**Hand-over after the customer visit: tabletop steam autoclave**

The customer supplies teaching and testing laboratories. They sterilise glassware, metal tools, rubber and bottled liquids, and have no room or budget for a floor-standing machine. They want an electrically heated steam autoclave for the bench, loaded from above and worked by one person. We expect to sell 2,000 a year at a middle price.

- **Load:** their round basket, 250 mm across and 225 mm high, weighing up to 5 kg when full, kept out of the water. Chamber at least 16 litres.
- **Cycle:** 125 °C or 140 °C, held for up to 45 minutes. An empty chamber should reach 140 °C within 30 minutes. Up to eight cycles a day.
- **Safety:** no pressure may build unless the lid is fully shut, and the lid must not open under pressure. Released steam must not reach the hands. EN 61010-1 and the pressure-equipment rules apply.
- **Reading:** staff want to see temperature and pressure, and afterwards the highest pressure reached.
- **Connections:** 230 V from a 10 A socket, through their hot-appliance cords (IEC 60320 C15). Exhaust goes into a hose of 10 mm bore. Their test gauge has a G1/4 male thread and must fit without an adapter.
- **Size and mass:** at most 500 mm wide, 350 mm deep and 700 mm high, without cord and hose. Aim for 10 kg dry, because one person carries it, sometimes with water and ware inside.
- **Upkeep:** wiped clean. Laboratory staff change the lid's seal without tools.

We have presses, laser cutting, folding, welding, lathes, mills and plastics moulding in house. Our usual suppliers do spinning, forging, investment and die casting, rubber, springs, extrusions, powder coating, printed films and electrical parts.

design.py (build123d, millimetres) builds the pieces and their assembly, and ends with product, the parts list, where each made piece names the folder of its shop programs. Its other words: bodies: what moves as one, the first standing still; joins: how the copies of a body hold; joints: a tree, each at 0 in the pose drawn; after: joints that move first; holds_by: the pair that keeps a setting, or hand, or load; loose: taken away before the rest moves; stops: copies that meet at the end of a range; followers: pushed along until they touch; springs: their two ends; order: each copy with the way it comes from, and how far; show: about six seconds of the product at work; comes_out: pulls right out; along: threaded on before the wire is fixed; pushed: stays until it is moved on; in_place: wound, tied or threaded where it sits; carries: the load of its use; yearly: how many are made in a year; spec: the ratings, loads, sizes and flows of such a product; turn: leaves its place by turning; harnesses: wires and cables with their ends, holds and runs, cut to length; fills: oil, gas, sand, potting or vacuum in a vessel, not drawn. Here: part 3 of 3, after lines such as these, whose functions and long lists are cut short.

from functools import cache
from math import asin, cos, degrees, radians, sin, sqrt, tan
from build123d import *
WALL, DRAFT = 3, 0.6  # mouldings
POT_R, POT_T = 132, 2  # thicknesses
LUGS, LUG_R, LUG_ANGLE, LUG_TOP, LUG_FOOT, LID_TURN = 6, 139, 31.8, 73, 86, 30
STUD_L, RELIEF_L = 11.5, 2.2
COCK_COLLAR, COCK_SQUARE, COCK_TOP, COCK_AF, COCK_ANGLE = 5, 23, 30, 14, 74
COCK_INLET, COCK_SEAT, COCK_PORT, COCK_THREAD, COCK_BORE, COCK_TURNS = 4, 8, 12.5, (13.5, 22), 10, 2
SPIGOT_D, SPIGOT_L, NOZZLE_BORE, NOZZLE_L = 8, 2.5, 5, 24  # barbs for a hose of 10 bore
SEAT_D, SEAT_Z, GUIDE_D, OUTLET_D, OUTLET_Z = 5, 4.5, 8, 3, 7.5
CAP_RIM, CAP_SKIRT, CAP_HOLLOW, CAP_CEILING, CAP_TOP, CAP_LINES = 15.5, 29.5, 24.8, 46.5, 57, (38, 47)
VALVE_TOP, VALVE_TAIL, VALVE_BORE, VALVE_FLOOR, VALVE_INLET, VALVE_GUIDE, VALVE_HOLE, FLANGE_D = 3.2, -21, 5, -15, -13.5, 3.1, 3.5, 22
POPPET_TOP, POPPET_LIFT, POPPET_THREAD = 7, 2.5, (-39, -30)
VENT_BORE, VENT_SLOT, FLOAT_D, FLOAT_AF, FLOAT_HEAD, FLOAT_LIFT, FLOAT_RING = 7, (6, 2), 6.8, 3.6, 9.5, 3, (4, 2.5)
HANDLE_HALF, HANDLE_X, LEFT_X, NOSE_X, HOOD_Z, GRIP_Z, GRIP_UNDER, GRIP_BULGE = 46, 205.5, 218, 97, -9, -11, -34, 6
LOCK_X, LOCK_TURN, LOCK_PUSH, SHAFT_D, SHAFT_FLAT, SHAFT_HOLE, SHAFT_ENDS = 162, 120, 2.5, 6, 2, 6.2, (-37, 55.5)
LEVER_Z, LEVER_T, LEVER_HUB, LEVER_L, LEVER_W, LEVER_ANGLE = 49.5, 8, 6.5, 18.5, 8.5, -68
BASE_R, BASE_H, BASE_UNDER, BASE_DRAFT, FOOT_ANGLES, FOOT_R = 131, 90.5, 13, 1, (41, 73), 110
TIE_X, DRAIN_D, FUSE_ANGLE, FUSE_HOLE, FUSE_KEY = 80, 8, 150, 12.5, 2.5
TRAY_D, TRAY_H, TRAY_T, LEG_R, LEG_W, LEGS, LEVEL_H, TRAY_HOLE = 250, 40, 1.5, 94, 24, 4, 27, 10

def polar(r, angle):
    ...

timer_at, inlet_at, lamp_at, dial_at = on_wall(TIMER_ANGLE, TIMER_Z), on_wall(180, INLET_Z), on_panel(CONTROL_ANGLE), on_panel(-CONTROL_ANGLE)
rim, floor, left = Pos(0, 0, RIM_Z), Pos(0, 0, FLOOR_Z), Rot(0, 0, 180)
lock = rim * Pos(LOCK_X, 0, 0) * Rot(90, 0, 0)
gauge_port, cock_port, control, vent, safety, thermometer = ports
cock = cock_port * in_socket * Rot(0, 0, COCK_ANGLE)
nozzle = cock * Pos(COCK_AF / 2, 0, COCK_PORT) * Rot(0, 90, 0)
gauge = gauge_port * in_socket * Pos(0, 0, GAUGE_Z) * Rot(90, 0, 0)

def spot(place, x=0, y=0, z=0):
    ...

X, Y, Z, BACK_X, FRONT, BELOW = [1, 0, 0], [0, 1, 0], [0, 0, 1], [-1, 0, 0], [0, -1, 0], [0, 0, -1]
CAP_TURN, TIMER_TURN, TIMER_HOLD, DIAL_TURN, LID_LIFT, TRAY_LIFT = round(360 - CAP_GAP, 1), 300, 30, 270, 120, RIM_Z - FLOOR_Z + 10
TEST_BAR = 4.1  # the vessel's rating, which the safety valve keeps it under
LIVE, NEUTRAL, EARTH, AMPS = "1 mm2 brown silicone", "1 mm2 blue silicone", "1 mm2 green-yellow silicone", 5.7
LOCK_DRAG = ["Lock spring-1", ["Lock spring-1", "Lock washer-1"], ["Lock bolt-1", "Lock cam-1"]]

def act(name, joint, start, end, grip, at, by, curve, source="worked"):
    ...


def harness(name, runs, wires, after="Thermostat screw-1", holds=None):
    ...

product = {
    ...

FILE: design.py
    "harnesses": [
        harness("Mains leads", [["fuse out", 105, "tie", 75, "timer in"], ["N", 135, "tie", 145, "lamp"], ["lamp", 100, "timer out"], ["PE", 145, "tie", 105, "timer frame"],
                                # the three leads to the pot are long enough for the base to stand beside it, and lie in loops on the base's floor
                                ["timer out", 300, [60, -75, 22], [105, 10, 22], [85, 70, 22], [45, 50, 24], "switch in"], ["N", 260, [-20, 60, 22], [-50, 40, 22], [-30, 15, 22], [10, 35, 22], "heat out"],
                                ["PE", 300, [-45, 70, 24], [-95, 25, 24], [-70, -10, 24], [-25, 30, 45], "earth"]],
                [["fused", "fuse out.1", "timer in.1", LIVE, AMPS], ["timed", "timer out.1", "switch in.1", LIVE, AMPS], ["timed", "timer out.1", "lamp.1", "0.5 mm2 brown silicone", 0.01],
                 ["N", "lamp.2", "N.1", "0.5 mm2 blue silicone", 0.01], ["N", "heat out.1", "N.1", NEUTRAL, AMPS], ["PE", "PE.1", "earth.1", EARTH, 0], ["PE", "PE.1", "timer frame.1", EARTH, 0]],
                "Inlet nut-1", {"tie": {"tie": "Base-1", "at": [TIE_X, 0, BASE_UNDER + WALL + 2], "along": FRONT}}),
        harness("Switch link", [["switch out", 60, "stat in"]], [["guarded", "switch out.1", "stat in.1", LIVE, AMPS]]),
        harness("Heater lead", [["stat out", 90, "heat in"]], [["heat", "stat out.1", "heat in.1", LIVE, AMPS]]),
        harness("Fuse lead", [["L", 90, "fuse in"]], [["L", "L.1", "fuse in.1", LIVE, AMPS]], "Inlet nut-1"),
    ],
    "spec": {
        "size": [445, 300, 610], "grams": 12300, "volts": 230, "watts": 1300, "bar": 2.7, "range_c": [20, 140], "hot": {"Heating element-1": 190, "Heater plate-1": 160, "Pot-1": 140, "Lid-1": 140},
        "mates": [["Socket-1", "G1/4"]], "meets": ["water", "ethanol", "autoclave"],
        "wetted": ["Pot-1", "Rim ring-1", "Lid-1", "Lid gasket-1", "Tray-1", "Seal lip-1", "Port nut-1", "Socket-1", "Socket seal-1", "Cock body-1", "Cock spindle-1", "Spindle O-ring-1", "Hose nozzle-1",
                   "Control valve body-1", "Plunger-1", "Vent body-1", "Float-1", "Float O-ring-1", "Steam valve body-1", "Poppet-1", "Poppet spring-1"],  # one copy of each; steam also reaches the valves' small parts and the instruments
        "loads": [{"in": "Pot-1", "bar": TEST_BAR}, {"in": "Lid-1", "bar": TEST_BAR}, {"on": "Lower handle-1", "newtons": 92, "way": Z, "at": spot(rim, -195, 0, GRIP_Z)}, {"joint": "cock", "newton_metres": 0.6}],
        "flows": [
            {"of": "steam", "bar": 2.7, "in": spot(cock_port, z=1 - STUD_L), "out": spot(nozzle, z=NOZZLE_L - 1), "open": {"cock": 360 * COCK_TURNS}, "shut": {"cock": 0}, "bore": 1.5},
            {"of": "steam", "bar": 2.7, "in": spot(control, z=1 - STUD_L), "out": spot(control, 0, -6, OUTLET_Z), "open": {"plunger": 1.5}, "shut": {"plunger": 0}, "bore": 1.2},
            {"of": "steam", "bar": 3.8, "in": spot(safety, 0, 4, VALVE_INLET), "out": spot(safety, 7, 0, VALVE_TOP + 1), "open": {"safety": POPPET_LIFT}, "shut": {"safety": 0}, "bore": 1.2},
            {"of": "steam", "bar": 2.7, "in": spot(vent, 0, 6, -STUD_L - 1.5), "out": spot(vent, 0, -8, VALVE_TOP - 1), "open": {"vent": 0}, "shut": {"vent": FLOAT_LIFT}, "bore": 1.2},
        ],
        "acts": [
            act("put in tray", "tray", 250, 0, "Tray-1", spot(floor, -66, 20, POT_T + TRAY_H), [], [[250, -5], [1, -5], [0, 0]]),
            act("set lid down", "lid.slide", LID_LIFT, 0, "Lock handle-1", spot(rim, 195, 0, 10), [], [[LID_LIFT, -34], [1, -34], [0, 0]]),
            act("turn lid shut", "lid.turn", LID_TURN, 0, "Lock handle-1", spot(rim, 195, 0, 10), [["Lid gasket-1", "Rim ring-1"], ["Lid-1", "Rim ring-1"]], [[LID_TURN, 35], [22, 90], [1, 90], [0, 100]]),
            act("push lock in", "lock.slide", 0, LOCK_PUSH, "Lock lever-1", spot(lock, z=LEVER_Z + LEVER_T), ["Lock spring-1"], [[0, 15], [LOCK_PUSH, 24]]),
            act("turn lock shut", "lock.turn", LOCK_TURN, 0, "Lock lever-1", spot(lock, *polar(14, LEVER_ANGLE), LEVER_Z + 4), LOCK_DRAG, [[LOCK_TURN, 3], [0, 3]]),
            act("open cock", "cock", 0, 360 * COCK_TURNS, "Cock knob-1", spot(cock, 20, 0, COCK_SQUARE + 13), [["Spindle O-ring-1", "Cock body-1"], ["Cock spindle-1", "Cock body-1"]], [[0, 400], [15, 35], [715, 35], [720, 300]], "guessed"),
            act("zero drag pointer", "drag", 180, 0, "Drag knob-1", spot(gauge, 3, 0, 18), ["friction washer in the bought gauge"], [[180, 5], [0, 5]], "guessed"),
            act("set valve cap", "cap", 0, CAP_TURN, "Control cap-1", spot(control, CAP_SKIRT / 2, 0, 23), [["Cap O-ring-1", "Control cap-1"], "Control spring-1"], [[0, 150], [10, 120], [CAP_TURN - 2, 125], [CAP_TURN, 400]], "guessed"),
            act("set thermostat", "thermostat", 45 - DIAL_TURN, 0, "Thermostat knob-1", spot(dial_at, 10, 0, 12), ["friction in the bought thermostat"], [[45 - DIAL_TURN, 50], [0, 50]], "guessed"),
            act("wind timer", "timer", 0, TIMER_TURN, "Timer knob-1", spot(timer_at, 21, 0, 12), ["mainspring of the bought timer"], [[0, 150], [TIMER_TURN, 250]], "guessed"),
            act("shut cock", "cock", 360 * COCK_TURNS, 0, "Cock knob-1", spot(cock, 20, 0, COCK_SQUARE + 13), [["Spindle O-ring-1", "Cock body-1"], ["Cock spindle-1", "Cock body-1"]], [[720, 35], [15, 35], [0, 500]], "guessed"),
            act("turn lock open", "lock.turn", 0, LOCK_TURN, "Lock lever-1", spot(lock, *polar(14, LEVER_ANGLE), LEVER_Z + 4), LOCK_DRAG, [[0, 3], [LOCK_TURN, 3]]),
        ],
    },
}
